Builders of small automation machines (feeders, routers, packaging axes) need an AC servo motor with its own driver, sold as a kit. It must start, stop and hold position under step and direction commands, and report the shaft's angle at switch-on. Buyers replace kits from several suppliers, so the machine side is fixed: flange, shaft end and cables must fit what they already have. The motor works among dust and splashes. The driver hangs in a cabinet, where width on the panel is scarce, and is mounted, wired and set from the front without a computer. The machine cuts the mains in an emergency, and no holding brake is wanted.

This is a low-cost product, and price decides most sales. The maker winds motors and assembles electronics. Coils must be wound by machine, and no step may depend on adjustment by eye.

| Item | Target or limit |
|---|---|
| Volume | 20,000 kits a year |
| Supply | 220 V, single phase |
| Output | 750 W at 3000 rpm; 2.39 N m rated, 7.17 N m peak |
| Top speed | 4500 rpm |
| Load on the shaft's end | 335 N radial, 167.5 N axial |
| Motor flange | 80 mm square; pilot Ø70 h7, 3 high; four M6 on a 90 mm circle |
| Shaft end | Ø19 h6, 35 long, 6 mm key, M6 thread in the end |
| Motor length behind the flange face | 120 mm at most |
| Driver, without plugs | 60 wide, 210 high, 210 deep at most |
| Driver sockets | 44-way D-sub (control), six-way IEEE 1394 (encoder), ten poles at 5.08 mm (power) |
| Motor leads | Nine-way and four-way plugs, 4.14 mm pitch |
| Kit mass | 3.6 kg at most, without extension cables |
| Protection | Motor body IP65, driver IP20 |
| Surroundings | Up to 40 °C |

# The design

**What the loads come to**

750 W at 3000 rpm (314 rad/s) is 2.39 N m, so the motor can drive the machine directly. The peak is three times that, for seconds at a time. The hardest mechanical case is 335 N at the very end of the shaft, 35 mm in front of the flange. The hardest dimensional limits are the motor's length and the driver's width.

**Getting 7.17 N m into a short motor**

I compare two magnet materials. Ferrite is cheaper, but has about a third of neodymium's remanence, so the stack would grow from 38 mm to about 114 mm and the motor would far exceed 120 mm. Neodymium wins: ten poles of 3 mm thick segments, on a core of stamped sheets. With the rotor at Ø44 and the stator bore at Ø45, the gap is 0.5 mm. Rated torque then asks for a shear stress of 2.39 / (2π × 0.02225² × 0.038) = 20 kPa at the gap.

A distributed winding would give smoother torque, but its end turns cross one another and take length. I use twelve teeth with one coil each. The end turns stand only 6.9 mm out of the stack, and a needle can wind them through the slot mouths. Twelve slots and ten poles cog every 6°, so the magnets lie in two rows offset by 3°. At 4500 rpm a 4.6 g magnet pulls outward with about 0.0046 × 0.020 × 471² = 20 N. Glue holds it, and a 0.3 mm glass binding backs the glue.

Each coil has 44 turns of 0.75 mm wire, four in series to a phase. I estimate 0.58 N m/A, so rated torque takes 4.1 A, or 4.1 / 0.442 = 9.3 A/mm². Copper loss is 3 × 4.1² × 0.75 Ω = 38 W cold and about 52 W hot. The peak takes 13.5 A, which heats the copper by roughly 6 K a second. There is no sensor in the winding; the driver sums the current over time and limits the peak.

**A frame that leaves the corners to the customer**

Long tie bolts would naturally run through the corners, but the customer's M6 screws need that space. The housing is therefore an extrusion with scooped corners, and each end part is held by its own four M4 screws. The front screws sit in notches, with their heads 0.5 mm below the mounting face.

The stator is 75.1 mm across and the housing bore is 75, so the housing is warmed and shrunk on. Aluminium outgrows steel by about 11 × 10⁻⁶ per kelvin, and the grip would vanish after a rise of 0.1 / (75 × 11 × 10⁻⁶) = 121 K. A Ø3 dowel keys the stack whatever the temperature.

The flange and rear bracket are die-cast in A380, with draft and 0.5 mm of stock on the turned fits. At this volume the dies pay, and the castings bring their pockets, posts and screw notches with them.

**Shaft and bearings**

The Ø19 shaft end leads to a 20 mm bearing seat, hence a 6004 in front; a 6202 runs at the rear. With the lip seal on that seat, Ø19 would end after 31 mm and a longer hub would not fit. Ø19 therefore runs the full 35 mm and on under a 19 mm seal, and rises to the seat 1.5 mm behind the flange face. The bearings' middles are 69 mm apart. The front one carries 335 × 115 / 69 = 558 N and the rear one 223 N. With the axial load and 80 N of preload added, a 6004 rated at 9.4 kN should last about 10,000 hours at 3000 rpm.

Only the front bearing is located. Inward thrust passes through a circlip on the shaft and another in the flange; outward thrust passes through solid shoulders. The 1.5 mm of seat left in front of the shaft's circlip takes the 167.5 N at 167.5 / (π × 19 × 1.5) = 1.9 MPa of shear. The rear bearing slides in its seat against a wave washer, which takes up heat growth. In the C45 shaft, bending at the Ø19 circlip groove is 335 × 40 / 673 = 20 MPa before notch effects.

**Reading the angle**

An optical disc gives fine resolution but wants cleanliness and careful centring. I put a two-pole magnet on the shaft's end and a sensor board 2 mm behind it. This gives an absolute angle within a turn. The offset to the poles is stored at test, so nobody adjusts it. The board runs as hot as the frame and needs chips to suit.

**A driver less than 60 mm wide**

The 310 V bus needs two 470 µF capacitors, 30 mm tall, with 6 mm free over their vents. They lie across the case. Stacking the control board beside the power board would bring the width to about 60 mm before draft. Instead the two boards lie almost in one plane: control at the upper front, power below and behind. The face is then 48 mm wide.

For cooling I consider an extruded sink with a sheet frame for the boards. One A380 casting replaces both. It has fins 21.5 mm high, pads for the power parts, bosses for both boards, and the back plate. Two M5 screws hold it to the panel, and an M4 earth screw faces the front. A 40 mm fan blows up the fins.

The power module is rated 18 A, with 40 A peak. Motor peak current has a crest of 13.5 × 1.41 = 19 A, so it is allowed only briefly, and a thermistor on the module's pad trips the driver. At 4500 rpm the motor's line voltage reaches a crest of about 224 V, below the 311 V bus, but less is left to push current, so peak torque falls there. Braking energy goes to a 50 Ω resistor, screwed to the sink behind its last fin.

The case is moulded PC-ABS with 2 mm walls and 0.5° of draft; slides form its side vents. A smoked polycarbonate cover hinges over five keys and a five-digit display.

**Bought parts, leads and seals**

Bearings, seals, circlips, connectors and power parts are standard purchases; the magnet segments are bought to size. The motor's cable outlet and encoder cover are glass-filled nylon. Each lead passes a grommet, with a cable tie behind it to take the pull. O-rings seal both spigots, gaskets seal outlet and cover, and a lip seal runs on the shaft.

Inside the driver, a ribbon joins the boards. The fan's leads run up a fin channel away from live parts. The 5 V side is fed through reinforced insulation.

**Assembly and service**

The wound stator goes into the warm housing from the rear. The front bearing is seated in the flange with its circlip, and the rotor is pressed through it. The lip seal then slides on over a thin sleeve, since the keyway's bare edges would cut a 19 mm lip. The rotor is guided into the stator, and the bracket closes the motor. The encoder follows. The power leads are crimped in the open before the outlet is laid over them. The key then goes in, with the shaft's end backed so that the bearings take no force, and a cap covers the shaft for transport.

In the driver the boards, power parts and fan are built on the casting, and the case slides on from the front with the display cover. Two side screws release it to reach the fan, which is a wearing part. With the mains off, the 940 µF behind it can still hold 311 V, or more after braking, which can kill. Two 100 kΩ resistors across the bus therefore bleed it, at about 1 W each. From 400 V, the capacitors' limit in braking, they reach 60 V in 50 kΩ × 940 µF × ln(400 / 60) = 89 s. With one resistor broken and the capacitors 20% over their value it takes 214 s, so a label on the driver's face says to wait 5 minutes before unplugging or opening it.

**Check against the brief**

- Rated output, 750 W and 2.39 N m: to be tested, above all winding temperature at 40 °C.
- Peak 7.17 N m: to be tested. My estimate is 7.3 N m with saturation, a thin margin; if it fails, the stack must grow.
- 4500 rpm: to be tested; the bus voltage allows it, with a reduced peak.
- Shaft loads: met, at 20 MPa in the shaft and 558 N on the front bearing. Even a notch factor of 4 gives 80 MPa, against about 250 MPa in fatigue for C45.
- Flange: met in size (80 mm, pilot Ø69.99 × 3, M6 holes on 90 mm). An M6 cap head clears the housing's corner by 0.2 mm, less than its play in the hole, and a 12 mm washer does not fit; the scoops must be reshaped.
- Shaft end: met in diameter, key and thread, with Ø19 over the full 35 mm.
- Motor length: met, 108.8 mm of 120.
- Driver size: met within 60 × 210 × 210, 51 wide at the rear, 185 high and 184 deep over the D-sub, or about 202 deep with the display cover open.
- Sockets and motor plugs: met in type and pitch. The power plug is rated 9 A, so it carries the 13.5 A peak only for seconds, and its heating is to be tested. The pin order must still be compared with buyers' cables.
- Mass: met, at an estimated 3.2 kg of 3.6.
- IP65 body and IP20 driver: to be tested. The shaft opening has only a lip seal and will rate lower than the body, as will the lead plugs, which need shelter.
- 220 V supply: met in voltage, with 311 V on 400 V capacitors; their ripple current at 750 W, about √(7² − 2.8²) / 2 = 3.2 A each, is to be tested, and larger ones fitted if it exceeds the maker's rating.
- 40 °C: to be tested, in the driver as well as the motor.
- 20,000 kits a year: to be tested, above all the winding time and the needle's room, 1.6 mm between full coils.
- Low cost: not costed.
- Step and direction control, position hold and angle at switch-on: to be tested with the firmware, which isn't in the model.
- Mounting, wiring and setting from the front: met in layout; screws, sockets and keys all face it.

The driver has no safe-torque-off input; safety rests on the machine's mains contactor. Once that opens, the bus still holds ½ × 0.00094 × 311² = 45 J, which can turn a lightly loaded motor for a second or more. The manual's wiring diagram therefore has the emergency stop switch off the enable input too, by a second contact. That input acts through the controller, so it is no safety function; buyers must be asked whether they need a hardware cut-off.

design.py (build123d, millimetres) builds the pieces and their assembly, and ends with product, the parts list, where each made piece names the folder of its shop programs. Its other words: bodies: what moves as one, the first standing still; joins: how the copies of a body hold; joints: a tree, each at 0 in the pose drawn; holds_by: the pair that keeps a setting, or hand, or load; loose: taken away before the rest moves; flexible: thin and springy; stops: copies that meet at the end of a range; followers: pushed along until they touch; cables: drawn only; order: each copy with the way it comes from, and how far; show: about six seconds of the product at work; stands: false if it is held, hung or bolted down; mounted: what a wall, door or bench holds; in_place: wound, tied or threaded where it sits; limbs: a latch, tab or flap that bends as part of its piece; carries: the load of its use; yearly: how many are made in a year; spec: the ratings, loads, sizes and flows of such a product; drives: what moves each axis. Part 1 of 3:

FILE: design.py
"""AC servo kit: a 750 W motor on an 80 mm flange, and its single-phase 220 V drive."""
import functools
import math

from build123d import *


# ---------------------------------------------------------------- motor
# Its z runs along the shaft, rearward from the mounting face; its y points up.
FRAME, FRAME_R, FLANGE_T, MOTOR_LIFT = 80, 8, 9, 6
BOLT_CIRCLE, BOLT_HOLE = 90, 6.5  # servo flange of the 80 mm frame
PILOT_D, PILOT_H = 69.99, 3  # Ø70 h7
RECESS_D, RECESS_FLOOR, BOSS_D = 62.5, 1, 43
TIE_SCREWS = [(-21, 36), (-36, -21), (21, -36), (36, 21)]
NOTCH_W, NOTCH_DEPTH = 8, 4.5
SEAL_D, SEAL_W, SEAL_AT = 32, 5, -2.5
LIP_D, RELIEF_D, FLANGE_WEB = 29.6, 38, 4.5
FRONT_BEARING, FRONT_BEARING_AT = (20, 42, 12), 5  # 6004, located both ways
REAR_BEARING, REAR_BEARING_AT = (15, 35, 11), 74.5  # 6202, floating
BALL = 0.295  # a ball's diameter to the difference of a bearing's two diameters
FRONT_HUB_D, FRONT_HUB_END, REAR_HUB_D = 50, 21, 42
BORE_CLIP, SHAFT_CLIP = (44.5, 1.75), (19, 1.2)  # DIN 472 and DIN 471: groove diameter, thickness
SPIGOT_L, SPIGOT_BORE, SPIGOT_PLAY = 4.5, 68, 0.04
CORD, GROOVE_AT, GROOVE_W, GROOVE_DEPTH = 1.5, 1.2, 2, 1.2  # O-rings on the spigots
CORINGS, CORING_D, CORING_DEPTH = [(39.7, 38), (39.7, 52), (40.2, 58), (40.2, 64)], 3.4, 6.5  # radius and angle of the pockets behind each corner
STOCK, CAST_DRAFT, LEAD_IN = 0.5, 2, 0.5
HOUSING_L, FLAT_W, SCOOP_R, EDGE_R = 74, 51, 9, 1
FRONT_BORE, STATOR_BORE = 74, 75
TIE_THREAD = 11
LEAD_SLOT, LEAD_SLOT_AT, LEAD_COLLAR = (10, 5), (-3, 8.5), 3  # this place and the next two: to the right of and behind the outlet's middle
EARTH_AT, EARTH_TURN, LUG, SPLICE = (9.3, 9), 217, (6, 0.8, 5, 9.5, 3.2), (3.2, 8)  # lug: ring, thickness, start, end and diameter of its barrel
STATOR_PIN_AT, STATOR_PIN, KEY_NOTCH = (0, -9), (3, 4), (3.1, 2)  # a dowel in the housing keys the stack, however hot
BRACKET_AT, BRACKET_T = FLANGE_T + HOUSING_L, 7
BRACKET_WEB, SHAFT_HOLE = 3, 14

SHEET, SHEETS, STACK_AT = 0.5, 76, 28
STACK = SHEET * SHEETS
STACK_MID = STACK_AT + STACK / 2
TEETH, POLES, SKEW = 12, 10, 3
STATOR_D, AIR_BORE, TOOTH_W, TIP_BACK, SLOT_FLOOR, SLOT_MOUTH = 75.1, 45, 6, 23.6, 34, 2.5  # shrunk into the housing
WELD_NOTCH, WELD_ANGLE = 1, 30
PAPER, PAPER_OVER, WEDGE_REACH = 0.25, 2.3, 25.2  # the slot liners stand out of both ends of the stack
BRIDGE_T, CHEEK, CHEEK_PLAY, INNER_CHEEK, OUTER_CHEEK, OUTER_CHEEK_W = 2.4, 1, 0.03, 4.5, 7.3, 14
COIL_GAP, COIL_BUILD, COIL_END, COIL_ENDS_AT = 0.8, 4.5, 0.75, (29.5, 2.5)  # the winding needle runs between two gaps; six layers at most
RING_BOARD, RING_BOARD_AT, PCB = (71, 47), STACK_AT + STACK + OUTER_CHEEK, 1.6
PHASE_PADS = [(25.6, 75), (25.6, 90), (25.6, 105)]  # radius and angle of U, V, W
CORE_FLAT, CORE_BORE, CORE_HOLE, CORE_HOLE_AT = 18.7, 22, 3, 15
MAGNET_W, MAGNET_R, WRAP_T, END_RING, END_RING_BORE = 11.8, 21.7, 0.3, (42, 1.5), 22.2

SHAFT_D, SHAFT_OUT, KEY_ANGLE = 18.995, 35, -76  # Ø19 h6
KEY, KEY_FROM_END, KEYWAY_DEPTH, END_THREAD = (22, 6, 6), 3, 3.5, 15  # DIN 6885 A, M6 in the end
KEYWAY_W, END_CENTRE = 5.97, (8, 60)  # keyway 6 P9; mouth and angle of the centre at the end's thread
JOURNAL_FROM, JOURNAL_FIT, COLLAR_D, KNURL_D, NECK_D = 1.5, 0.01, 24.6, 22.06, 19  # Ø19 runs on under the seal's lip
STUB_D, STUB_PLAY, SHAFT_END = 8, 0.03, 92
CAP_L, CAP_WALL, CAP_AIR, CAP_BORE, CAP_RIDGE = 34.5, 1.2, 2.5, 18.72, (6.2, 12.9)
HUB_D, HUB_AT, HUB_L, SENSOR_MAGNET = 11, 87.5, 8, (8, 2.5)
ENCODER_D, ENCODER_AT, ENCODER_POSTS = 36, 97.5, (14, 3, 30)  # posts: radius, number, first angle
ENCODER_PLUG_AT, ENCODER_TURN = 11, 120  # turned from the grommet, so that the wires let the cover come off
GASKET_GAP, GASKET_T, FOAM_T, LAND_D = 0.8, 1, 1.2, 5  # lands round the screws set the gap: rubber is squeezed 20%, foam 33%
COVER_AT = BRACKET_AT + BRACKET_T + GASKET_GAP
COVER_D, COVER_H, COVER_FLAT, COVER_RIM, COVER_SCREWS, COVER_GROMMET = 58, 18, 26.5, (76, 3), 33, 9.5
OUTLET, OUTLET_AT, OUTLET_FOOT, OUTLET_TOP = (30, 30, 14), 67, 3.4, 14
OUTLET_SCREWS, OUTLET_GROMMET = [(-10, 1), (10, 1)], 6.4  # the screws pass behind the stator's stack
WALL, DRAFT = 2, 1
LEAD_D, CORE_D, GRIP_D, GROMMET, TIE_W = 6.4, 1.6, 5.9, (8.5, 11, 1.5), 2.5  # grommet: panel hole, flange, flange thickness
PLUG_PITCH, PLUG_L, SILO_L = 4.14, 23.5, 9.5  # mini universal MATE-N-LOK
HOOD_W, HOOD_FROM, HOOD_L = 17.5, 10, 19

# ---------------------------------------------------------------- drive
# Its x runs from the left edge, y rearward from the face, z up from the underside of the case.
DRIVE_AT = (49.3, -18, 11)
WIDE, HIGH, CORNER_R = 48, 164, 2.5
DEEP, CASE_DRAFT, SHROUD = 180, 0.5, 70  # below the shroud's edge the case covers fins, fan and the resistor's leads
LID_H, LID_T, LID_PROUD, LID_LIP = 32, 1.8, 0.8, (7, 3.5)  # lip: from the left edge, radius
NOSE_FACE, NOSE_END, NOSE_INSET, CHEEK_T, CHEEK_R = 3, 9.8, 2, 1.7, 3.2
HINGE, HINGE_D, LID_OPEN = (6, 159.5), 2, 95
FRICTION_CORD, FRICTION_SEAT = 1, (4.6, 0.43)  # an O-ring behind each cheek, squeezed 22%
CATCH, CATCH_NUB, CATCH_HOLE = (6.8, 135.5), (3.4, 1, 0.57), 1.9  # a nub (foot, top, height) on each side of the nose stands 0.2 into a hole in the cheek
CATCH_SLIT = (19, 1)  # frees the end of each cheek as a spring: from the hinge, width
DSUB_AT, DSUB_POSTS, DSUB_SHELL, DSUB_FLANGE = (32.7, 103.5), 47.04, (7.9, 38.4, 6), (12, 53, 0.8)  # D-sub shell B, 44 ways
DSUB_WINDOW, DSUB_BODY, LEDGE_RELIEF = (11.2, 41, 7), 17, 0.6
DSUB_AXIS, DSUB_LOCK, DSUB_ROWS = 6.3, (10.89, 3.2), ((15, 15.52), (15, 16.67), (14, 15.52))  # above the board; board locks behind the flange; ways and top way of each row
CN2_AT, CN2_SHELL, CN2_WINDOW, CN2_WINGS = (32.5, 67), (13.6, 8.4), (16.2, 10.4), (21, 5.6)  # IEEE 1394, six ways
CN2_LEGS, CN2_LEG_D = [(y, CN2_AT[1] + way * 3.4) for y in (5.5, 13.8) for way in (-1, 1)], 1.3  # of its shell
HEADER_Z, HEADER_PITCH, HEADER, HEADER_PIN_X, HEADER_FRONT = 31, 5.08, (9.4, 52.8, 12), 32.2, -1.5  # ten poles at 5.08
HEADER_LUGS, TONGUE = (17.8, -17.8), 31
LAMP_AT, LAMP_SLOT = (41.7, 47.5), (3.2, 1.8)
WARNING_AT, WARNING = (12.5, 102), (17, 44, 0.2)  # a label on the face, left of the sockets
KEYS_Z, KEY_PITCH, DIGITS_Z, DIGITS = 144, 6.2, 153, (31, 9, 7)
VENT, VENT_PITCH, GRILLE, GRILLE_PITCH = 2.5, 7, (17, 3.4), 5
DISPLAY_RIBS, CASE_LAP, WAFER_HEAD = (138, 152), 3, (6, 0.8)

# Boards and heat sink are drawn as seen from the right: their x is the drive's y, their y its z. All
POWER_X, CONTROL_X, CASE_SPACER = 37.7, DSUB_AT[0] + DSUB_AXIS, 8
POWER_EDGE = (2.3, 57, 172, 3.5, 58, 160)  # front of the arm, front above it, rear, bottom, top of the arm, top
FAN_NOTCH = (105, 15.5)  # behind and below this corner the power board gives way to the fan
CONTROL_EDGE = (3, 56, 61.5, 131, 158)  # front, rear, bottom, step, top
DISPLAY_Y, DISPLAY_EDGE, DISPLAY_PINS = 10, (5, 43, 131.5, 160), 136.5
EARTH_BOSSES, UPPER_BOSS, REAR_BOSSES = [(22, 8.5), (98, 8.5)], (63, 154), [(154, 42), (154, 155)]
CONTROL_BOSSES = [(32, 66.5), (26, 135), (35, 152)]
RIBBON_AT, RIBBON_PLUG = [(62, 100), (51.5, 100)], (8.9, 28, 12)  # on the power board and on the control board
FAN_PLUG_AT, FAN_PLUG, SENSOR_PLUG_AT, SENSOR_PLUG = (51.5, 70), (5.8, 7.4, 9.8), (51.5, 80), (4.5, 6, 8)
SINK_FRONT, SINK_FACE, SINK_T, SINK_EDGE, PAD_H, BOSS_TOP_D = 102, 26, 3, (13, 165.5), 2, 7
FINS, FIN_PITCH, FIN_ROOT, FIN_H, FIN_ENDS, FIRST_FIN_FROM = 7, 8, 3, 21.5, (21, 162), 2
LEG, LEG_NOSE, FOOT, RIB_H, ARMS_AT = (21, 40), (140, 158), (17.5, 10.5), 10, (4, 58.5, 158.5)  # the casting's frame, which reaches forward under both boards
WIRE_NOTCH = (64, 4, 12)  # in the first fin, for the fan's leads: place, width, floor
BACK_EDGE, BACK_T = (-1, 49.5, -DRIVE_AT[2], 174), 4
MOUNT_X, MOUNT_Z, MOUNT_SLOT, KEYHOLE = 13, (-6.5, 168), 5.3, (10.5, 8)  # two M5 screws; the upper one's head passes a hole below its slot
EARTH_STUD, STUD_PAD, LOCK_T = (33, -6.5), (9, 2.5), 0.7  # in the back plate's lower tab, facing the front
FAN, FAN_HOLES, FAN_X, FAN_BOSS = (40, 10), 32, 23, (6.4, 10)  # 40 mm fan: frame, thickness; holes 32 apart
MODULE_AT, MODULE, MODULE_ROWS = (135.5, 112), (44.4, 22, 5.4), 25.23  # SDIP-25L
MODULE_SLOTS, MODULE_SLOTS_OFF, MODULE_SLOT_W, MODULE_MIDDLE, MODULE_DRILLS = 39.3, 0.85, 3.4, 20.85, (1.1, 1.5)  # the slots lie nearer to the control pins
MODULE_CONTROL_PINS = (0, 2.35, 5.95, 8.3, 10.65, 14.25, 16.6, 20.2, 22.55, 24.9, 28.5, 30.85, 34.45, 36.8, 39.15, 41.5)
MODULE_POWER_PINS = (41.45, 36.75, 32.05, 27.35, 20.85, 14.35, 9.65, 4.95, 0.25)
SENSOR_AT = (107.5, 112)  # on the module's own pad
BRIDGE_AT, BRIDGE, BRIDGE_HOLE, BRIDGE_REACH = (123.5, 56), (18.5, 22, 3.5), 7.5, 16
CHOPPER_AT, CHOPPER, CHOPPER_HOLE, CHOPPER_TAB, CHOPPER_PAD_H = (123.5, 35.5), (15.8, 10.2, 4.6), 3.5, 2.6, 5  # TO-220FP
CHOPPER_BENDS, CHOPPER_LEAD_H = (2.8, 6.3), 2.8  # the longest lead takes 11.8 to pass the board, of 12.8 at least
BUS_CAPS, BUS_CAP = [(44.5, 36.5), (81, 36.5)], (35, 30)  # 6 of room over their vents
BLEED_AT, BLEEDER = [(72, 68), (79, 68)], (5.2, 16.7, 21, 1.5)  # diameter, length, pitch of the leads, room under it
RELAY_AT, RELAY = (90, 73.5), (10.3, 20.3, 15.8)
SUPPLY_AT, SUPPLY = (87.5, 134), (25.4, 45.7, 21.5)
CONVERTER_AT, CONVERTER_ROWS = (83, 99), (27.94, 15.22)  # DIP-24
RESISTOR_AT, RESISTOR, RESISTOR_HOLES = (164.5, 96), (20, 80, 12), 92
RESISTOR_PLUG_AT, RESISTOR_PLUG = (162, 24), (7.92, 12, 8.5)  # its mouth faces down, at the board's edge
FILM_T = 0.25

tan = lambda degrees: math.tan(math.radians(degrees))
polar = lambda r, degrees: (r * math.cos(math.radians(degrees)), r * math.sin(math.radians(degrees)))
UP, DOWN = (Align.CENTER, Align.CENTER, Align.MIN), (Align.CENTER, Align.CENTER, Align.MAX)
CUT = Mode.SUBTRACT
BOLTS = [polar(BOLT_CIRCLE / 2, 45 + 90 * k) for k in range(4)]
COVER_HOLES = [polar(COVER_SCREWS, 45 + 90 * k) for k in range(4)]
POSTS = [polar(ENCODER_POSTS[0], ENCODER_POSTS[2] + 360 / ENCODER_POSTS[1] * k) for k in range(ENCODER_POSTS[1])]
MODULE_SCREWS = [(MODULE_AT[0] + side * MODULE_SLOTS / 2, MODULE_AT[1] + MODULE_SLOTS_OFF) for side in (-1, 1)]
RESISTOR_SCREWS = [(RESISTOR_AT[0], RESISTOR_AT[1] + side * RESISTOR_HOLES / 2) for side in (-1, 1)]
HOT_SCREWS = [*MODULE_SCREWS, BRIDGE_AT, CHOPPER_AT]
POWER_BOSSES = [*EARTH_BOSSES, UPPER_BOSS, *REAR_BOSSES]
PAD_X, CHOPPER_X = SINK_FACE + PAD_H, SINK_FACE + CHOPPER_PAD_H
CASE_END = DEEP - BACK_T - 1
FIN_PLACES = [SINK_FRONT + FIN_ROOT / 2 + FIN_PITCH * k for k in range(FINS)]
FAN_Y = FIN_PLACES[1] + FAN_HOLES / 2
FAN_SCREWS = [(FAN_X - FAN_HOLES / 2, FAN_Y + side * FAN_HOLES / 2) for side in (-1, 1)]


def section(points, plane=Plane.XZ):
    """A closed outline; on Plane.XZ its points are radius and z."""
    with BuildSketch(plane) as outline:
        Polygon(*points, align=None)
    return outline.sketch


def between(x0, x1, y0, y1, z=0, radius=0):
    with BuildSketch(Plane.XY.offset(z)) as outline:
        with Locations(((x0 + x1) / 2, (y0 + y1) / 2)):
            RectangleRounded(x1 - x0, y1 - y0, radius) if radius else Rectangle(x1 - x0, y1 - y0)
    return outline.sketch


def make_ring(bore, outside, width, edge=0):
    with BuildPart() as ring:
        Cylinder(outside / 2, width, align=UP)
        if edge:
            chamfer(ring.edges().filter_by(GeomType.CIRCLE), edge)
        if bore:
            Cylinder(bore / 2, width, align=UP, mode=CUT)
    return ring.part


# ---------------------------------------------------------------- motor: frame
def spigot(bore, face, way):
    """The turned outline from a joint face along its spigot, with the O-ring's groove."""
    r, root = (bore - SPIGOT_PLAY) / 2, bore / 2 - GROOVE_DEPTH
    along = [(r, 0), (r, GROOVE_AT), (root, GROOVE_AT), (root, GROOVE_AT + GROOVE_W), (r, GROOVE_AT + GROOVE_W), (r, SPIGOT_L - LEAD_IN), (r - LEAD_IN, SPIGOT_L)]
    return [(x, face + way * z) for x, z in along]


@functools.cache
def flange_casting():
    top, back, end, slope = -PILOT_H - STOCK, FLANGE_T + STOCK, FLANGE_T + SPIGOT_L + STOCK, tan(CAST_DRAFT)
    seat, lip = FRONT_BEARING[1] / 2 - STOCK, LIP_D / 2 - STOCK
    with BuildPart() as casting:
        with BuildSketch(Plane.XY.offset(back)):
            RectangleRounded(FRAME, FRAME, FRAME_R)
        extrude(amount=-back - STOCK, taper=DRAFT)
        Cylinder(PILOT_D / 2, 40, mode=CUT)
        with BuildSketch(Plane.XZ) as outline:
            Polygon((PILOT_D / 2 + STOCK, top), (PILOT_D / 2 + STOCK + 0.2, 0), (FRONT_BORE / 2 + STOCK + 0.3, FLANGE_T), (FRONT_BORE / 2 + STOCK, end),
                    (SPIGOT_BORE / 2 + 0.5, end), (SPIGOT_BORE / 2, FLANGE_WEB), (FRONT_HUB_D / 2 + 0.7, FLANGE_WEB), (FRONT_HUB_D / 2, FRONT_HUB_END + STOCK),
                    (seat, FRONT_HUB_END + STOCK), (seat - 18 * slope, FRONT_BEARING_AT + STOCK), (lip, FRONT_BEARING_AT + STOCK), (lip - 0.2, SEAL_AT + SEAL_W - STOCK),
                    (SEAL_D / 2 - STOCK - 0.3, SEAL_AT + SEAL_W - STOCK), (SEAL_D / 2 - STOCK, top), (BOSS_D / 2, top), (BOSS_D / 2 + 0.4, RECESS_FLOOR),
                    (RECESS_D / 2 - 0.4, RECESS_FLOOR), (RECESS_D / 2, top), align=None)
            fillet(outline.vertices().filter_by(lambda v: v.Y in (RECESS_FLOOR, FLANGE_WEB)), 1)
        revolve(axis=Axis.Z)
        with Locations(*[(*polar(r, angle + 90 * k), back) for r, angle in CORINGS for k in range(4)]):
            Cone(CORING_D / 2 - 0.4, CORING_D / 2, CORING_DEPTH, align=DOWN, mode=CUT)
        with BuildSketch(Plane.XY.offset(NOTCH_DEPTH)):
            for x, y in TIE_SCREWS:
                out = (math.copysign(NOTCH_W / 2, x), 0) if abs(x) > abs(y) else (0, math.copysign(NOTCH_W / 2, y))
                with Locations((x + out[0], y + out[1])):
                    SlotCenterToCenter(NOTCH_W, NOTCH_W - 0.4, rotation=90 * bool(out[1]))
        extrude(amount=-NOTCH_DEPTH - 2 * STOCK, taper=-3, mode=CUT)
        with Locations(*[(x, y, -STOCK) for x, y in BOLTS]):
            Cone(BOLT_HOLE / 2 - 0.3, BOLT_HOLE / 2 - 0.85, back + STOCK, align=UP, mode=CUT)
    return casting.part


def flange_bore():
    """Turned from the rear: the bearing's seat with its circlip groove, the relief and the lip."""
    r, clip = FRONT_BEARING[1] / 2, FRONT_BEARING_AT + FRONT_BEARING[2]
    return [(r + LEAD_IN, FRONT_HUB_END), (r, FRONT_HUB_END - LEAD_IN), (r, clip + BORE_CLIP[1] + 0.1), (BORE_CLIP[0] / 2, clip + BORE_CLIP[1] + 0.1), (BORE_CLIP[0] / 2, clip), (r, clip),
            (r, FRONT_BEARING_AT), (RELIEF_D / 2, FRONT_BEARING_AT), (RELIEF_D / 2, FRONT_BEARING_AT - 1), (LIP_D / 2, FRONT_BEARING_AT - 1), (LIP_D / 2, SEAL_AT + SEAL_W)]


def make_front_flange():
    far = FRAME
    with BuildPart() as flange:
        add(flange_casting())
        revolve(section([(far, 0), (PILOT_D / 2, 0), (PILOT_D / 2, LEAD_IN - PILOT_H), (PILOT_D / 2 - LEAD_IN, -PILOT_H), (0, -PILOT_H), (0, -10), (far, -10)]), Axis.Z, mode=CUT)
        revolve(section([(far, FLANGE_T), *spigot(FRONT_BORE, FLANGE_T, 1), (SPIGOT_BORE / 2 - 1, FLANGE_T + SPIGOT_L), (SPIGOT_BORE / 2 - 1, 30), (far, 30)]), Axis.Z, mode=CUT)
        revolve(section([(0, 30), (FRONT_HUB_D / 2 + 1, 30), (FRONT_HUB_D / 2 + 1, FRONT_HUB_END), *flange_bore(), (SEAL_D / 2, SEAL_AT + SEAL_W), (SEAL_D / 2, LEAD_IN - PILOT_H),
                         (SEAL_D / 2 + LEAD_IN, -PILOT_H), (0, -PILOT_H)]), Axis.Z, mode=CUT)
        with Locations(*BOLTS):
            Cylinder(BOLT_HOLE / 2, 2 * FLANGE_T, mode=CUT)
        with Locations(*TIE_SCREWS):
            Cylinder(4.5 / 2, 2 * FLANGE_T, mode=CUT)
    return flange.part


def housing_corners():
    """The extruded section: x, y and radius of each corner."""
    quarter = [(FRAME / 2, FLAT_W / 2, EDGE_R), (FLAT_W / 2, FLAT_W / 2, SCOOP_R), (FLAT_W / 2, FRAME / 2, EDGE_R)]
    return [(x * c - y * s, x * s + y * c, r) for c, s in ((1, 0), (0, 1), (-1, 0), (0, -1)) for x, y, r in quarter]


def housing_section(z=0):
    with BuildSketch(Plane.XY.offset(z)) as outline:
        Polygon(*[p[:2] for p in housing_corners()], align=None)
        fillet(outline.vertices().filter_by(lambda v: max(abs(v.X), abs(v.Y)) < FRAME / 2 - 1), SCOOP_R)
        fillet(outline.vertices().filter_by(lambda v: max(abs(v.X), abs(v.Y)) > FRAME / 2 - 1), EDGE_R)
    return outline.sketch


def housing_bore():
    """From the rear end to the front: the stator's seat, its shoulder, and the flange's seat."""
    shoulder = STACK_AT - FLANGE_T
    return [(STATOR_BORE / 2 + LEAD_IN, HOUSING_L), (STATOR_BORE / 2, HOUSING_L - 1), (STATOR_BORE / 2, shoulder), (FRONT_BORE / 2, shoulder), (FRONT_BORE / 2, 1), (FRONT_BORE / 2 + LEAD_IN, 0)]


on_housing = lambda place: (-place[0], OUTLET_AT + place[1] - FLANGE_T)  # from the outlet's middle to the housing's x and z
TOP_SCREWS = [on_housing(p) for p in (*OUTLET_SCREWS, EARTH_AT)]


def make_housing():
    with BuildPart() as housing:
        extrude(housing_section(), HOUSING_L)
        revolve(section([(0, HOUSING_L), *housing_bore(), (0, 0)]), Axis.Z, mode=CUT)
        with Locations(*[(x, y, z) for x, y in TIE_SCREWS for z in (0, HOUSING_L)]):
            Cylinder(4 / 2, 2 * TIE_THREAD, mode=CUT)
            Cylinder(3.3 / 2, 2 * TIE_THREAD + 5, mode=CUT)
        with BuildSketch(Plane.XZ.offset(-FRAME / 2)):
            with Locations(on_housing(LEAD_SLOT_AT)):
                SlotOverall(*LEAD_SLOT)
            with Locations(*TOP_SCREWS):
                Circle(3 / 2)
            with Locations(on_housing(STATOR_PIN_AT)):
                Circle(STATOR_PIN[0] / 2)
        extrude(amount=8, mode=CUT)
    return housing.part


REAR_HUB_FROM = REAR_BEARING_AT - BRACKET_AT - LEAD_IN
POCKET_FLOOR = BRACKET_T - BRACKET_WEB
POST_TOP = ENCODER_AT - BRACKET_AT


@functools.cache
def bracket_casting():
    end, hub, seat = -SPIGOT_L - STOCK, REAR_HUB_FROM - STOCK, REAR_BEARING[1] / 2 - STOCK
    with BuildPart() as casting:
        extrude(housing_section(-STOCK), BRACKET_T + STOCK, taper=1.5)
        Cylinder(SPIGOT_BORE / 2 + 2, 40, mode=CUT)
        with BuildSketch(Plane.XZ) as outline:
            Polygon((STATOR_BORE / 2 + STOCK + 0.3, 0), (STATOR_BORE / 2 + STOCK, end), (SPIGOT_BORE / 2 + 1, end), (SPIGOT_BORE / 2 + 0.5, POCKET_FLOOR), (REAR_HUB_D / 2 + 0.5, POCKET_FLOOR),
                    (REAR_HUB_D / 2, hub), (seat, hub), (seat - 0.6, POCKET_FLOOR - STOCK), (SHAFT_HOLE / 2 - STOCK, POCKET_FLOOR - STOCK), (SHAFT_HOLE / 2 - STOCK - 0.3, BRACKET_T),
                    (STATOR_BORE / 2, BRACKET_T), align=None)
            fillet(outline.vertices().filter_by(lambda v: v.Y == POCKET_FLOOR), 1)
        revolve(axis=Axis.Z)
        with Locations(*[(x, y, 1 - SPIGOT_L) for x, y in COVER_HOLES]):
            Cone(3, 3.4, POCKET_FLOOR + SPIGOT_L, align=UP)
        with Locations(*[(x, y, BRACKET_T) for x, y in POSTS]):
            Cone(3.1, 2.7, POST_TOP + STOCK - BRACKET_T, align=UP)
    return casting.part


def bracket_bore():
    r = REAR_BEARING[1] / 2 + 0.01
    return [(r + LEAD_IN, REAR_HUB_FROM), (r, REAR_HUB_FROM + LEAD_IN), (r, POCKET_FLOOR), (SHAFT_HOLE / 2, POCKET_FLOOR), (SHAFT_HOLE / 2, BRACKET_T)]


def make_rear_bracket():
    far = FRAME
    with BuildPart() as bracket:
        add(bracket_casting())
        revolve(section([(far, 0), *spigot(STATOR_BORE, 0, -1), (SPIGOT_BORE / 2 - 1, -SPIGOT_L), (SPIGOT_BORE / 2 - 1, -20), (far, -20)]), Axis.Z, mode=CUT)
        revolve(section([(0, -20), (REAR_HUB_D / 2 + 1, -20), (REAR_HUB_D / 2 + 1, REAR_HUB_FROM), *bracket_bore(), (0, BRACKET_T)]), Axis.Z, mode=CUT)
        with Locations(*TIE_SCREWS):
            Cylinder(4.5 / 2, 30, mode=CUT)
        with Locations(*[(x, y, BRACKET_T) for x, y in COVER_HOLES]):
            Cylinder(3 / 2, 7.2, align=DOWN, mode=CUT)
            Cylinder(2.5 / 2, 8.2, align=DOWN, mode=CUT)
        with Locations(*[(x, y, POST_TOP) for x, y in POSTS]):
            Cylinder(4, 2, align=UP, mode=CUT)
            Cylinder(2.5 / 2, 5.5, align=DOWN, mode=CUT)
            Cylinder(2.05 / 2, 6.8, align=DOWN, mode=CUT)
    return bracket.part


def cover_body(inset, z0, z1):
    """The drum of the encoder cover, flat on top for the grommet; inset by a wall, the room in it."""
    with BuildPart() as body:
        with BuildSketch(Plane.XY.offset(z0)) as outline:
            Circle(COVER_D / 2 - inset - z0 * tan(DRAFT))
            with Locations((0, COVER_FLAT - inset - z0 * tan(DRAFT))):
                Rectangle(COVER_D, COVER_D, align=(Align.CENTER, Align.MIN), mode=CUT)
            fillet(outline.vertices().filter_by(lambda v: v.Y > 1), 8 - inset)
        extrude(amount=z1 - z0, taper=DRAFT)
        fillet(body.edges().group_by(Axis.Z)[-1], 3 - inset)
    return body.part


def make_encoder_cover():
    drum, room = cover_body(0, 0, COVER_H), cover_body(WALL, -1, COVER_H - WALL)
    with BuildPart() as cover:
        Cone(COVER_RIM[0] / 2, COVER_RIM[0] / 2 - 0.1, COVER_RIM[1], align=UP)
        add(drum)
        fillet(cover.edges().filter_by(lambda e: abs(e.center().Z - COVER_RIM[1]) < 0.01 and math.hypot(*tuple(e @ 0.5)[:2]) < COVER_D / 2 + 1), 0.8)
        add(room, mode=CUT)
        with Locations(*COVER_HOLES):
            Cylinder(LAND_D / 2, GASKET_GAP, align=DOWN)
            Cylinder(3.4 / 2, 10, mode=CUT)
        with Locations(Plane.XZ * Pos(0, COVER_GROMMET, -COVER_FLAT)):
            Cylinder(GROMMET[0] / 2, 8, mode=CUT)
    return cover.part


def make_encoder_gasket():
    with BuildPart() as gasket:
        with BuildSketch():
            Circle(COVER_RIM[0] / 2)
            Circle(COVER_D / 2 - WALL, mode=CUT)
            with Locations(*COVER_HOLES):
                Circle(LAND_D / 2 + 0.2, mode=CUT)
        extrude(amount=FOAM_T)
    return gasket.part


def outlet_room():
    half, long = OUTLET[0] / 2, OUTLET[1] / 2 - WALL
    rows = [(-1, half - 2.1), (OUTLET_FOOT - 0.6, half - 2.3), (OUTLET[2] - 1.8, OUTLET_TOP / 2 - 1.3)]
    with BuildPart() as room:
        loft([between(-w, w, z * tan(DRAFT) - long, long - z * tan(DRAFT), z, 0.8) for z, w in rows], ruled=True)
        with Locations(*[(x, y, -1) for x, y in OUTLET_SCREWS]):
            Cone(4.7, 5, OUTLET[2], align=UP, mode=CUT)
    return room.part


def make_cable_outlet():
    half, long, room = OUTLET[0] / 2, OUTLET[1] / 2, outlet_room()
    rows = [(0, half), (OUTLET_FOOT, half - 0.1), (OUTLET[2], OUTLET_TOP / 2)]
    with BuildPart() as outlet:
        loft([between(-w, w, z * tan(DRAFT) - long, long - z * tan(DRAFT), z, 1.5) for z, w in rows], ruled=True)
        add(room, mode=CUT)
        with BuildSketch(Plane.XY.offset(OUTLET_FOOT)):
            with Locations(*[(x + math.copysign(4, x), y) for x, y in OUTLET_SCREWS]):
                SlotCenterToCenter(8, 6.2)
        extrude(amount=OUTLET[2], taper=-DRAFT, mode=CUT)
        with Locations(*OUTLET_SCREWS):
            Cylinder(LAND_D / 2, GASKET_GAP, align=DOWN)
            Cylinder(3.4 / 2, 10, mode=CUT)
        with Locations(Plane.XZ * Pos(0, OUTLET_GROMMET, long)):
            Cylinder(GROMMET[0] / 2, 8, mode=CUT)
    return outlet.part


def make_outlet_gasket():
    """Its collar lines the housing's slot, where the leads pass; a window lets the earth lug lie on bare metal."""
    with BuildPart() as gasket:
        with BuildSketch():
            RectangleRounded(*OUTLET[:2], 1.5)
            with Locations(*OUTLET_SCREWS):
                Circle(LAND_D / 2 + 0.2, mode=CUT)
            with Locations(Pos(*EARTH_AT) * Rot(0, 0, EARTH_TURN)):
                Circle(LUG[0] / 2 + 0.2, mode=CUT)
                Rectangle(LUG[3] + 0.5, LUG[4] + 0.4, align=(Align.MIN, Align.CENTER), mode=CUT)
        extrude(amount=GASKET_T)
        with BuildSketch():
            with Locations(LEAD_SLOT_AT):
                SlotOverall(*LEAD_SLOT)
        extrude(amount=-LEAD_COLLAR, taper=DRAFT)
        with BuildSketch(Plane.XY.offset(GASKET_T)):
            with Locations(LEAD_SLOT_AT):
                SlotOverall(LEAD_SLOT[0] - 2 * GASKET_T, LEAD_SLOT[1] - 2 * GASKET_T)
        extrude(amount=-LEAD_COLLAR - GASKET_T, taper=DRAFT, mode=CUT)
    return gasket.part


# ---------------------------------------------------------------- motor: stator
HALF_SLOT = 180 / TEETH
slot_middle = lambda r, gap=0: r * tan(HALF_SLOT) - gap / math.cos(math.radians(HALF_SLOT))
slot_floor = lambda v, inset=0: (SLOT_FLOOR - inset - polar(v, HALF_SLOT)[1]) / polar(1, HALF_SLOT)[0]


def both_sides(side):
    """Corners along the tooth on +x, and their mirror images along the next tooth."""
    c, s = polar(1, 2 * HALF_SLOT)
    return [*side, *[(x * c + y * s, x * s - y * c, *more) for x, y, *more in side[::-1]]]


def slot_corners():
    """One winding slot: x, y and radius of each corner."""
    mouth = [(r, slot_middle(r, SLOT_MOUTH / 2), 0) for r in (AIR_BORE / 2 - 2, TIP_BACK)]
    return both_sides([*mouth, (TIP_BACK, TOOTH_W / 2, 0.3), (slot_floor(TOOTH_W / 2), TOOTH_W / 2, 0.3)])


def make_stator_lamination():
    with BuildPart() as lamination:
        with BuildSketch():
            Circle(STATOR_D / 2)
            Circle(AIR_BORE / 2, mode=CUT)
            with PolarLocations(0, TEETH):
                Polygon(*[p[:2] for p in slot_corners()], align=None, mode=CUT)
            with PolarLocations(STATOR_D / 2, TEETH // 3, WELD_ANGLE):
                Circle(WELD_NOTCH, mode=CUT)
            with Locations((0, STATOR_D / 2)):
                Rectangle(KEY_NOTCH[0], 2 * KEY_NOTCH[1], mode=CUT)
        extrude(amount=SHEET)
    return lamination.part


def paper_band(inset):
    """A strip of slot paper that runs all round a slot, inset from the iron."""
    def outline(d):
        u, v = TIP_BACK + d, TOOTH_W / 2 + d
        return [(u, slot_middle(u)), *both_sides([(u, v), (slot_floor(v, d), v)])]

    with BuildSketch() as band:
        Polygon(*outline(inset), align=None)
        fillet(band.vertices(), 0.35)
        Polygon(*outline(inset + PAPER), align=None, mode=CUT)
    return band.sketch


def make_slot_liner():
    """One piece from tooth tip to tooth tip and through the whole stack."""
    band = paper_band(0)
    with BuildPart() as liner:
        with BuildSketch():
            add(band)
            Polygon(*both_sides([(r, slot_middle(r, SLOT_MOUTH / 2)) for r in (AIR_BORE / 2, WEDGE_REACH)]), align=None, mode=CUT)
        extrude(amount=STACK / 2 + PAPER_OVER, both=True)
    return liner.part


def make_slot_wedge():
    """It shuts the slot's mouth and laps both lips of the liner."""
    band = paper_band(PAPER)
    with BuildPart() as wedge:
        with BuildSketch():
            add(band)
            Circle(WEDGE_REACH, mode=Mode.INTERSECT)
        extrude(amount=STACK / 2 + PAPER_OVER, both=True)
    return wedge.part


BRIDGE_FROM, BRIDGE_TO = TIP_BACK - CHEEK_PLAY, slot_floor(TOOTH_W / 2) + CHEEK_PLAY


def make_tooth_insulator():
    """Stands on a tooth's end between the liners: a bridge under the end turns, and two cheeks that hold them."""
    tip = slot_middle(BRIDGE_FROM - CHEEK, SLOT_MOUTH / 2)
    with BuildPart() as insulator:
        extrude(between(BRIDGE_FROM - CHEEK / 2, BRIDGE_TO + CHEEK / 2, -TOOTH_W / 2, TOOTH_W / 2), BRIDGE_T)
        fillet(insulator.edges().filter_by(Axis.X).group_by(Axis.Z)[-1], 0.8)
        extrude(between(BRIDGE_FROM - CHEEK, BRIDGE_FROM, -tip, tip), INNER_CHEEK, taper=0.6)
        extrude(between(BRIDGE_TO, BRIDGE_TO + CHEEK, -OUTER_CHEEK_W / 2, OUTER_CHEEK_W / 2), OUTER_CHEEK, taper=0.6)
        extrude(between(BRIDGE_FROM + 0.2, BRIDGE_TO - 0.2, CHEEK - TOOTH_W / 2, TOOTH_W / 2 - CHEEK, 0, 0.5), BRIDGE_T - CHEEK, taper=DRAFT, mode=CUT)
    return insulator.part


def make_coil():
    """44 turns of 0.75 enamelled wire; both ends stand up through the connection board."""
    wide, long = TOOTH_W + 2 * PAPER, STACK + 2 * BRIDGE_T
    inner, outer = TIP_BACK + 2 * PAPER, slot_floor(wide / 2, PAPER)
    floor = [(outer, wide / 2), (slot_floor(2 * wide, PAPER), 2 * wide), (TIP_BACK, 2 * wide)]
    with BuildPart() as coil:
        for r in (inner, outer):
            build = slot_middle(r, COIL_GAP) - wide / 2
            with BuildSketch(Plane.YZ.offset(r)):
                RectangleRounded(wide + 2 * build, long + 2 * build, build + 0.5)
        loft(ruled=True)
        Box(2 * STATOR_D, wide + 2 * COIL_BUILD, long + 2 * COIL_BUILD, mode=Mode.INTERSECT)
        Box(2 * STATOR_D, wide, long, mode=CUT)
        extrude(section([(x, -y) for x, y in floor[::-1]] + floor, Plane.XY), STACK, both=True, mode=Mode.INTERSECT)
        extrude(between(TIP_BACK, WEDGE_REACH, -wide / 2 - PAPER, wide / 2 + PAPER), STACK, both=True, mode=CUT)  # the way of the wedges' legs
        with Locations(*[(COIL_ENDS_AT[0], side * COIL_ENDS_AT[1], long / 2 + 1) for side in (-1, 1)]):
            Cylinder(COIL_END / 2, OUTER_CHEEK + PCB - BRIDGE_T - 0.5, align=UP)
    return coil.part


def coil_ends():
    """Start and finish of each coil on the connection board."""
    r, spread = math.hypot(*COIL_ENDS_AT), math.degrees(math.atan2(COIL_ENDS_AT[1], COIL_ENDS_AT[0]))
    return [(r, 360 / TEETH * k + side * spread) for k in range(TEETH) for side in (-1, 1)]


def make_connection_board():
    with BuildPart() as board:
        with BuildSketch():
            Circle(RING_BOARD[0] / 2)
            Circle(RING_BOARD[1] / 2, mode=CUT)
            with Locations(*[polar(*end) for end in coil_ends()]):
                Circle(COIL_END / 2 + 0.1, mode=CUT)
        extrude(amount=PCB)
    return board.part


# ---------------------------------------------------------------- motor: rotor
COLLAR_FROM, COLLAR_TO = FRONT_BEARING_AT + FRONT_BEARING[2], STACK_AT - END_RING[1]
KNURL_TO, STUB_FROM = STACK_AT + STACK + END_RING[1] + 1.5, REAR_BEARING_AT + REAR_BEARING[2] + 1
KEY_AT = KEY_FROM_END + KEY[0] / 2 - SHAFT_OUT


def shaft_front(stock=0):
    r, j = SHAFT_D / 2 + stock, (FRONT_BEARING[0] + JOURNAL_FIT) / 2 + stock
    return [(r - 1, -SHAFT_OUT), (r, 1 - SHAFT_OUT), (r, JOURNAL_FROM), (j, JOURNAL_FROM + 0.7), (j, COLLAR_FROM), (COLLAR_D / 2 - 0.3, COLLAR_FROM), (COLLAR_D / 2, COLLAR_FROM + 0.3)]


def shaft_rear(stock=0):
    j, stub = (REAR_BEARING[0] + JOURNAL_FIT) / 2 + stock, (STUB_D - STUB_PLAY) / 2 + stock
    return [(stub - 0.5, SHAFT_END), (stub, SHAFT_END - 0.5), (stub, STUB_FROM), (j - 0.5, STUB_FROM), (j, STUB_FROM - 0.8), (j, REAR_BEARING_AT), (NECK_D / 2, REAR_BEARING_AT),
            (NECK_D / 2, KNURL_TO), (KNURL_D / 2 - 0.5, KNURL_TO), (KNURL_D / 2, KNURL_TO - 1.2), (KNURL_D / 2, COLLAR_TO), (COLLAR_D / 2, COLLAR_TO)]


def make_shaft():
    """The seat of the rotor core is knurled straight."""
    groove = make_ring(SHAFT_CLIP[0], COLLAR_D, SHAFT_CLIP[1] + 0.1)
    with BuildPart() as shaft:
        revolve(section([(0, -SHAFT_OUT), *shaft_front(), *shaft_rear()[::-1], (1.5, SHAFT_END), (0, SHAFT_END - 2.6)]), Axis.Z)
        with Locations((0, 0, FRONT_BEARING_AT - SHAFT_CLIP[1] - 0.1)):
            add(groove, mode=CUT)
        with Locations((0, 0, -SHAFT_OUT)):
            Cylinder(6 / 2, END_THREAD, align=UP, mode=CUT)
            Cylinder(5 / 2, END_THREAD + 3, align=UP, mode=CUT)
            Cone(END_CENTRE[0] / 2, 0, END_CENTRE[0] / 2 / tan(END_CENTRE[1] / 2), align=UP, mode=CUT)
        with BuildSketch(Plane.YZ.offset(SHAFT_D / 2 - KEYWAY_DEPTH)):
            with Locations((0, KEY_AT)):
                SlotOverall(KEY[0], KEYWAY_W, rotation=90)
        extrude(amount=KEY[2], mode=CUT)
    return shaft.part


def make_key():
    with BuildPart() as key:
        with BuildSketch(Plane.YZ):
            SlotOverall(KEY[0], KEY[1], rotation=90)
        extrude(amount=KEY[2])
    return key.part


def cap_body(wall, z0, z1):
    with BuildPart() as body:
        for z in (z0, z1):
            grow = wall + z * tan(0.55)
            with BuildSketch(Plane.XY.offset(z)):
                Circle(CAP_BORE / 2 + grow)
                Rectangle(CAP_RIDGE[1] + grow, CAP_RIDGE[0] + 2 * grow, align=(Align.MIN, Align.CENTER))
        loft(ruled=True)
    return body.part


def make_shaft_cap():
    outside, room = cap_body(CAP_WALL, -CAP_WALL, CAP_L - CAP_WALL), cap_body(0, 0, CAP_L)
    with BuildPart() as cap:
        add(outside)
        chamfer(cap.edges().group_by(Axis.Z)[0], 0.4)
        add(room, mode=CUT)
    return cap.part


CORE_CORNERS = [polar(CORE_FLAT / math.cos(math.pi / POLES), 360 / POLES * (k + 0.5)) for k in range(POLES)]
CORE_HOLES = [polar(CORE_HOLE_AT, 720 / POLES * k) for k in range(POLES // 2)]


def make_rotor_lamination():
    with BuildPart() as lamination:
        with BuildSketch():
            Polygon(*CORE_CORNERS, align=None)
            Circle(CORE_BORE / 2, mode=CUT)
            with Locations(*CORE_HOLES):
                Circle(CORE_HOLE / 2, mode=CUT)
        extrude(amount=SHEET)
    return lamination.part


def make_end_ring():
    return make_ring(END_RING_BORE, *END_RING)


def make_magnet():
    with BuildPart() as magnet:
        with BuildSketch():
            Circle(MAGNET_R)
            with Locations((CORE_FLAT, 0)):
                Rectangle(10, MAGNET_W, align=(Align.MIN, Align.CENTER), mode=Mode.INTERSECT)
        extrude(amount=STACK / 2 - 0.1)
    return magnet.part


def make_magnet_wrap():
    return make_ring(2 * MAGNET_R, 2 * (MAGNET_R + WRAP_T), STACK)


HUB_SEAT, HUB_POCKET = SHAFT_END - HUB_AT, SENSOR_MAGNET[0] + 0.05


def make_encoder_hub():
    floor = HUB_L - SENSOR_MAGNET[1]
    with BuildPart() as hub:
        revolve(section([(STUB_D / 2 + 0.3, 0), (HUB_D / 2 - 0.3, 0), (HUB_D / 2, 0.3), (HUB_D / 2, HUB_L - 0.3), (HUB_D / 2 - 0.3, HUB_L), (HUB_POCKET / 2 + 0.3, HUB_L), (HUB_POCKET / 2, HUB_L - 0.3),
                         (HUB_POCKET / 2, floor), (3, floor), (3, HUB_SEAT), (STUB_D / 2, HUB_SEAT), (STUB_D / 2, 0.3)]), Axis.Z)
    return hub.part


def make_encoder_board():
    with BuildPart() as board:
        with BuildSketch():
            Circle(ENCODER_D / 2)
            with Locations(*POSTS):
                Circle(2.7 / 2, mode=CUT)
        extrude(amount=PCB)
    return board.part


# ---------------------------------------------------------------- drive: case and heat sink
def front(y):
    """A plane parallel to the drive's face, y behind it; its normal points to the viewer."""
    return Plane.XZ.offset(-y)


def case_section(y, inset, sides=0):
    grow = y * tan(CASE_DRAFT) - inset
    with BuildSketch(front(y)) as outline:
        with Locations((WIDE / 2, HIGH / 2)):
            RectangleRounded(WIDE + 2 * (grow - sides), HIGH + 2 * grow, max(CORNER_R - inset, 0.8))
    return outline.sketch


@functools.cache
def case_room():
    """All that the core of the case forms."""
    ledge, nose = HIGH - LID_H - WALL, NOSE_END + WALL
    with BuildPart() as room:
        loft([case_section(WALL, WALL), case_section(DEEP + 30, WALL)], ruled=True)
        extrude(section([(0, ledge - 0.1), (NOSE_FACE + WALL, ledge), (NOSE_FACE + WALL, HIGH), (0, HIGH)], Plane.YZ), WIDE, dir=(1, 0, 0), mode=CUT)
        for x, way in ((0, 1), (WIDE, -1)):
            step = lambda y, d: section([(x, ledge + d), (x + way * (NOSE_INSET + WALL - d), ledge + d), (x + way * (NOSE_INSET + WALL - d), HIGH), (x, HIGH)], front(y))
            loft([step(0, -0.1), step(nose, 0.1)], ruled=True, mode=CUT)
        with BuildSketch(Plane.YZ.offset(DSUB_AT[0])):  # the ledge is relieved and chamfered over the D-sub's flange
            Polygon((WALL, ledge - 1), (NOSE_FACE + WALL, ledge - 1), (NOSE_FACE + WALL, ledge + 2 * LEDGE_RELIEF), (NOSE_FACE + WALL - 1, ledge + LEDGE_RELIEF + 0.05), (WALL, ledge + LEDGE_RELIEF), align=None)
        extrude(amount=DSUB_FLANGE[0] / 2 + LEDGE_RELIEF, both=True)
        for x in (POWER_X - 0.9, POWER_X + PCB + 0.9):  # guides for the lower edge of the power board
            rib = lambda y, w, h: section([(x - w, 0), (x + w, 0), (x + w, h), (x - w, h)], front(y))
            loft([rib(0, 0.75, POWER_EDGE[3] + 0.9), rib(9, 0.6, POWER_EDGE[3] + 0.7)], ruled=True, mode=CUT)
        with BuildSketch(front(NOSE_FACE)):  # ribs before both ends of the display board, which a key would tip
            with Locations(*[(x, z) for x in (NOSE_INSET + WALL, WIDE - NOSE_INSET - WALL) for z in DISPLAY_RIBS]):
                Rectangle(7, 1.5)
        extrude(amount=NOSE_FACE + 0.2 - DISPLAY_Y, taper=DRAFT, mode=CUT)
    return room.part


def d_shape(wide, long, radius, plane):
    """The D of a D-sub, its long side toward -x."""
    with BuildSketch(plane) as outline:
        short = long / 2 - wide * tan(10)
        Polygon((-wide / 2, -long / 2 - 0.4), (wide / 2, -short - 0.4), (wide / 2, short + 0.4), (-wide / 2, long / 2 + 0.4), align=None)
        fillet(outline.vertices(), radius)
    return outline.sketch


KEY_PLACES = [(WIDE / 2 + KEY_PITCH * k, KEYS_Z) for k in range(-2, 3)]
CASE_SEAT = WIDE + REAR_BOSSES[0][0] * tan(CASE_DRAFT) - WAFER_HEAD[1]
JACK_POSTS = [(DSUB_AT[0], DSUB_AT[1] + side * DSUB_POSTS / 2) for side in (-1, 1)]


def make_case():
    room, lid_from, dsub = case_room(), HIGH - LID_H, d_shape(*DSUB_WINDOW[:2], 3.5, Plane.XY)
    with BuildPart() as opening:  # where the fins are bare; the left wall laps over the first
        with Locations((SINK_FACE + 0.3 - 40, SINK_FRONT - 0.3, SHROUD)):
            Box(40, DEEP, HIGH, align=Align.MIN)
        with Locations((0, SINK_FRONT, HIGH / 2)):
            Box(4 * WALL, 2 * CASE_LAP, HIGH - 4 * CORNER_R, mode=CUT)
    with BuildPart() as case:
        loft([case_section(0, 0), case_section(CASE_END, 0)], ruled=True)
        fillet(case.edges().group_by(Axis.Y)[0], 0.6)
        with Locations((-5, -1, lid_from)):
            Box(WIDE + 10, NOSE_FACE + 1, LID_H + 5, align=Align.MIN, mode=CUT)
        with Locations((NOSE_INSET - 10, -1, lid_from), (WIDE - NOSE_INSET, -1, lid_from)):
            Box(10, NOSE_END + 1, LID_H + 5, align=Align.MIN, mode=CUT)
        extrude(section([(NOSE_FACE - 1, HIGH - 2.4), (NOSE_FACE + 2.4, HIGH + 1), (NOSE_FACE - 1, HIGH + 1)], Plane.YZ), WIDE, dir=(1, 0, 0), mode=CUT)
        add(room, mode=CUT)
        add(opening.part, mode=CUT)
        with BuildSketch(front(WALL)):
            with Locations(DSUB_AT):
                add(dsub)
                SlotCenterToCenter(DSUB_POSTS, DSUB_WINDOW[2], rotation=90)
            with Locations(CN2_AT):
                Rectangle(*CN2_WINDOW)
                Rectangle(*CN2_WINGS)
            with Locations((POWER_X - HEADER[0] / 2, HEADER_Z)):
                Rectangle(HEADER[0] + 0.6, HEADER[1] + 0.6)
            with Locations((POWER_X + PCB / 2 - 0.2, HEADER_Z)):
                Rectangle(PCB + 0.8, TONGUE + 0.6)
            with Locations(*[(POWER_X - HEADER[0] - 0.6, HEADER_Z + z) for z in HEADER_LUGS]):
                Rectangle(2.2, 4.4)
            with Locations(LAMP_AT):
                SlotOverall(*LAMP_SLOT, rotation=90)
        extrude(amount=WALL + 1, mode=CUT)
        with BuildSketch(front(NOSE_FACE + WALL)):
            with Locations((WIDE / 2, DIGITS_Z)):
                Rectangle(DIGITS[0] + 1, DIGITS[1] + 1)
            with Locations(*KEY_PLACES):
                Circle(4 / 2)
        extrude(amount=WALL + 1, mode=CUT)
        with Locations(*[Plane.YZ * Pos(*HINGE, x) for x in (NOSE_INSET, WIDE - NOSE_INSET)]):
            Cylinder((HINGE_D - 0.012) / 2, 2 * WALL + 0.4, mode=CUT)
            Cylinder(FRICTION_SEAT[0] / 2, 2 * FRICTION_SEAT[1], mode=CUT)
        with Locations(Plane.YZ * Pos(*CATCH, NOSE_INSET) * Rot(180, 0, 0), Plane.YZ * Pos(*CATCH, WIDE - NOSE_INSET)):
            Cone(CATCH_NUB[0] / 2, CATCH_NUB[1] / 2, CATCH_NUB[2], align=UP)
        for wide, reach in ((WAFER_HEAD[0] + 0.6, WALL), (3.4, -2 * WALL)):  # the screws' heads lie flush, in slots that let the case find its place
            with BuildSketch(Plane.YZ.offset(CASE_SEAT)):
                with Locations(*REAR_BOSSES):
                    SlotCenterToCenter(0.8, wide)
            extrude(amount=reach, mode=CUT)
        front_vents = [(x, 26 + VENT_PITCH * k) for x in (13.5, 34.5) for k in range(9)]
        for z, places in ((-2, front_vents), (HIGH - WALL - 0.2, front_vents + [(37, SINK_FRONT + 8 + VENT_PITCH * k) for k in range(9)])):  # vents below and above
            with BuildSketch(Plane.XY.offset(z)):
                with Locations(*places):
                    Rectangle(15, VENT)
            extrude(amount=WALL + 2.2, mode=CUT)
        with BuildSketch(Plane.XY.offset(-2)):  # the fan's inlet
            with Locations((FAN_X, FAN_Y)), GridLocations(GRILLE[0] + WALL, GRILLE_PITCH, 2, 8):
                Rectangle(*GRILLE)
        extrude(amount=WALL + 2.2, mode=CUT)
        right, low, high = WIDE - WALL - 0.2, 28, HIGH - 28
        for x, start, rows in ((-2, 32, [high]), (right, 32, [low, high]), (right, SINK_FRONT + 2, [low, high])):  # vents in the sides; the wall over the capacitors is shut
            with BuildSketch(Plane.YZ.offset(x)):
                with Locations(*[(start + VENT_PITCH * k, z) for k in range(7) for z in rows]):
                    Rectangle(VENT, 24)
            extrude(amount=WALL + 2.2, mode=CUT)
    return case.part

def cover_room():
    """The room between the cheeks of the display cover."""
    with BuildPart() as room:
        extrude(between(CHEEK_T - WIDE / 2, WIDE / 2 - CHEEK_T, -2 * LID_H, 2 * LID_H, LID_T - LID_PROUD - HINGE[0]), LID_H, taper=-0.6)
    return room.part


def make_display_cover():
    """Its z is the drive's y; its x and y lie as the drive's x and -z, from the middle of the hinge line."""
    face, back, top, bottom = -LID_PROUD - HINGE[0], LID_T - LID_PROUD - HINGE[0], HINGE[1] - HIGH, HINGE[1] - HIGH + LID_H - 0.3
    room = cover_room()
    with BuildPart() as cover:
        with BuildSketch(Plane.XY.offset(back)) as outline:
            with Locations((0, (top + bottom) / 2)):
                Rectangle(WIDE, bottom - top)
            fillet(outline.vertices().group_by(Axis.Y)[0], 1.3)
        extrude(amount=-LID_T)
        fillet(cover.edges().group_by(Axis.Z)[0], 1)
        with Locations((LID_LIP[0] - WIDE / 2, bottom, face + 1.7)):  # finger lip
            Sphere(LID_LIP[1] + 0.3)
        with Locations((0, bottom, 0)):
            Box(WIDE, 10, 30, align=(Align.CENTER, Align.MIN, Align.CENTER), mode=CUT)
        with Locations((0, 0, back)):
            Box(WIDE, 2 * LID_H, 10, align=UP, mode=CUT)
        for x in (-WIDE / 2, WIDE / 2 - CHEEK_T):
            with BuildSketch(Plane.YZ.offset(x)):
                Circle(CHEEK_R)
                Polygon((-CHEEK_R, 0), (-CHEEK_R, back), (bottom, back), (bottom - 0.2, CHEEK_R), (0, CHEEK_R), align=None)
                Circle(HINGE_D / 2 + 0.13, mode=CUT)
                with Locations((HINGE[1] - CATCH[1], CATCH[0] - HINGE[0])):
                    Circle(CATCH_HOLE / 2, mode=CUT)
                with Locations((CATCH_SLIT[0], back)):
                    Trapezoid(CATCH_SLIT[1], 2 * LID_T + 2 * CHEEK_R, 90 + DRAFT, align=(Align.CENTER, Align.MIN), mode=CUT)
            extrude(amount=CHEEK_T)
        add(room, mode=CUT)
        with Locations(*[(side * 15, bottom - 3, back) for side in (-1, 1)]):  # buffers that it shuts on
            Cone(1, 0.8, NOSE_FACE - HINGE[0] - back, align=UP)
    return cover.part


# Sides, ends and top of each pad. It stops short of its part's legs, for 3 mm of creepage.
PADS = [(SENSOR_AT[0] - 4, MODULE_AT[0] + MODULE[0] / 2 + 1.5, MODULE_AT[1] - MODULE[1] / 2 + 1.5, MODULE_AT[1] + MODULE[1] / 2 - 1.5, PAD_X),
        (BRIDGE_AT[0] + BRIDGE_HOLE - BRIDGE[0] + 2, BRIDGE_AT[0] + BRIDGE_HOLE, BRIDGE_AT[1] - BRIDGE[1] / 2, BRIDGE_AT[1] + BRIDGE[1] / 2, PAD_X),
        (CHOPPER_AT[0] + CHOPPER_HOLE - CHOPPER[0] + 2, CHOPPER_AT[0] + CHOPPER_HOLE + 1, CHOPPER_AT[1] - CHOPPER[1] / 2, CHOPPER_AT[1] + CHOPPER[1] / 2, CHOPPER_X)]
BOSSES = [(*p, POWER_X) for p in POWER_BOSSES] + [(*p, CONTROL_X) for p in CONTROL_BOSSES]
PAD_HOLES = [(*p, PAD_X) for p in (*MODULE_SCREWS, SENSOR_AT, BRIDGE_AT, *RESISTOR_SCREWS)]
STUD_FACE, TAP_THROUGH = DEEP - BACK_T - STUD_PAD[1], SINK_FACE - SINK_T - 1.1


@functools.cache
def mounting_holes():
    """Through the back plate: a slot that opens downward, and a keyhole to hang the drive by."""
    low, high = MOUNT_Z
    with BuildPart() as holes:
        with BuildSketch(Plane.YZ.offset(DEEP - BACK_T - 1)):
            with Locations((low - KEYHOLE[1] / 2, MOUNT_X), (high - KEYHOLE[1] / 2, MOUNT_X)):
                SlotCenterToCenter(KEYHOLE[1], MOUNT_SLOT)
        extrude(amount=BACK_T + 2, taper=-2)
        with Locations(Plane.YZ * Pos(high - KEYHOLE[1], MOUNT_X, DEEP - BACK_T - 1)):
            Cone(KEYHOLE[0] / 2, KEYHOLE[0] / 2 + 0.2, BACK_T + 2, align=UP)
    return holes.part
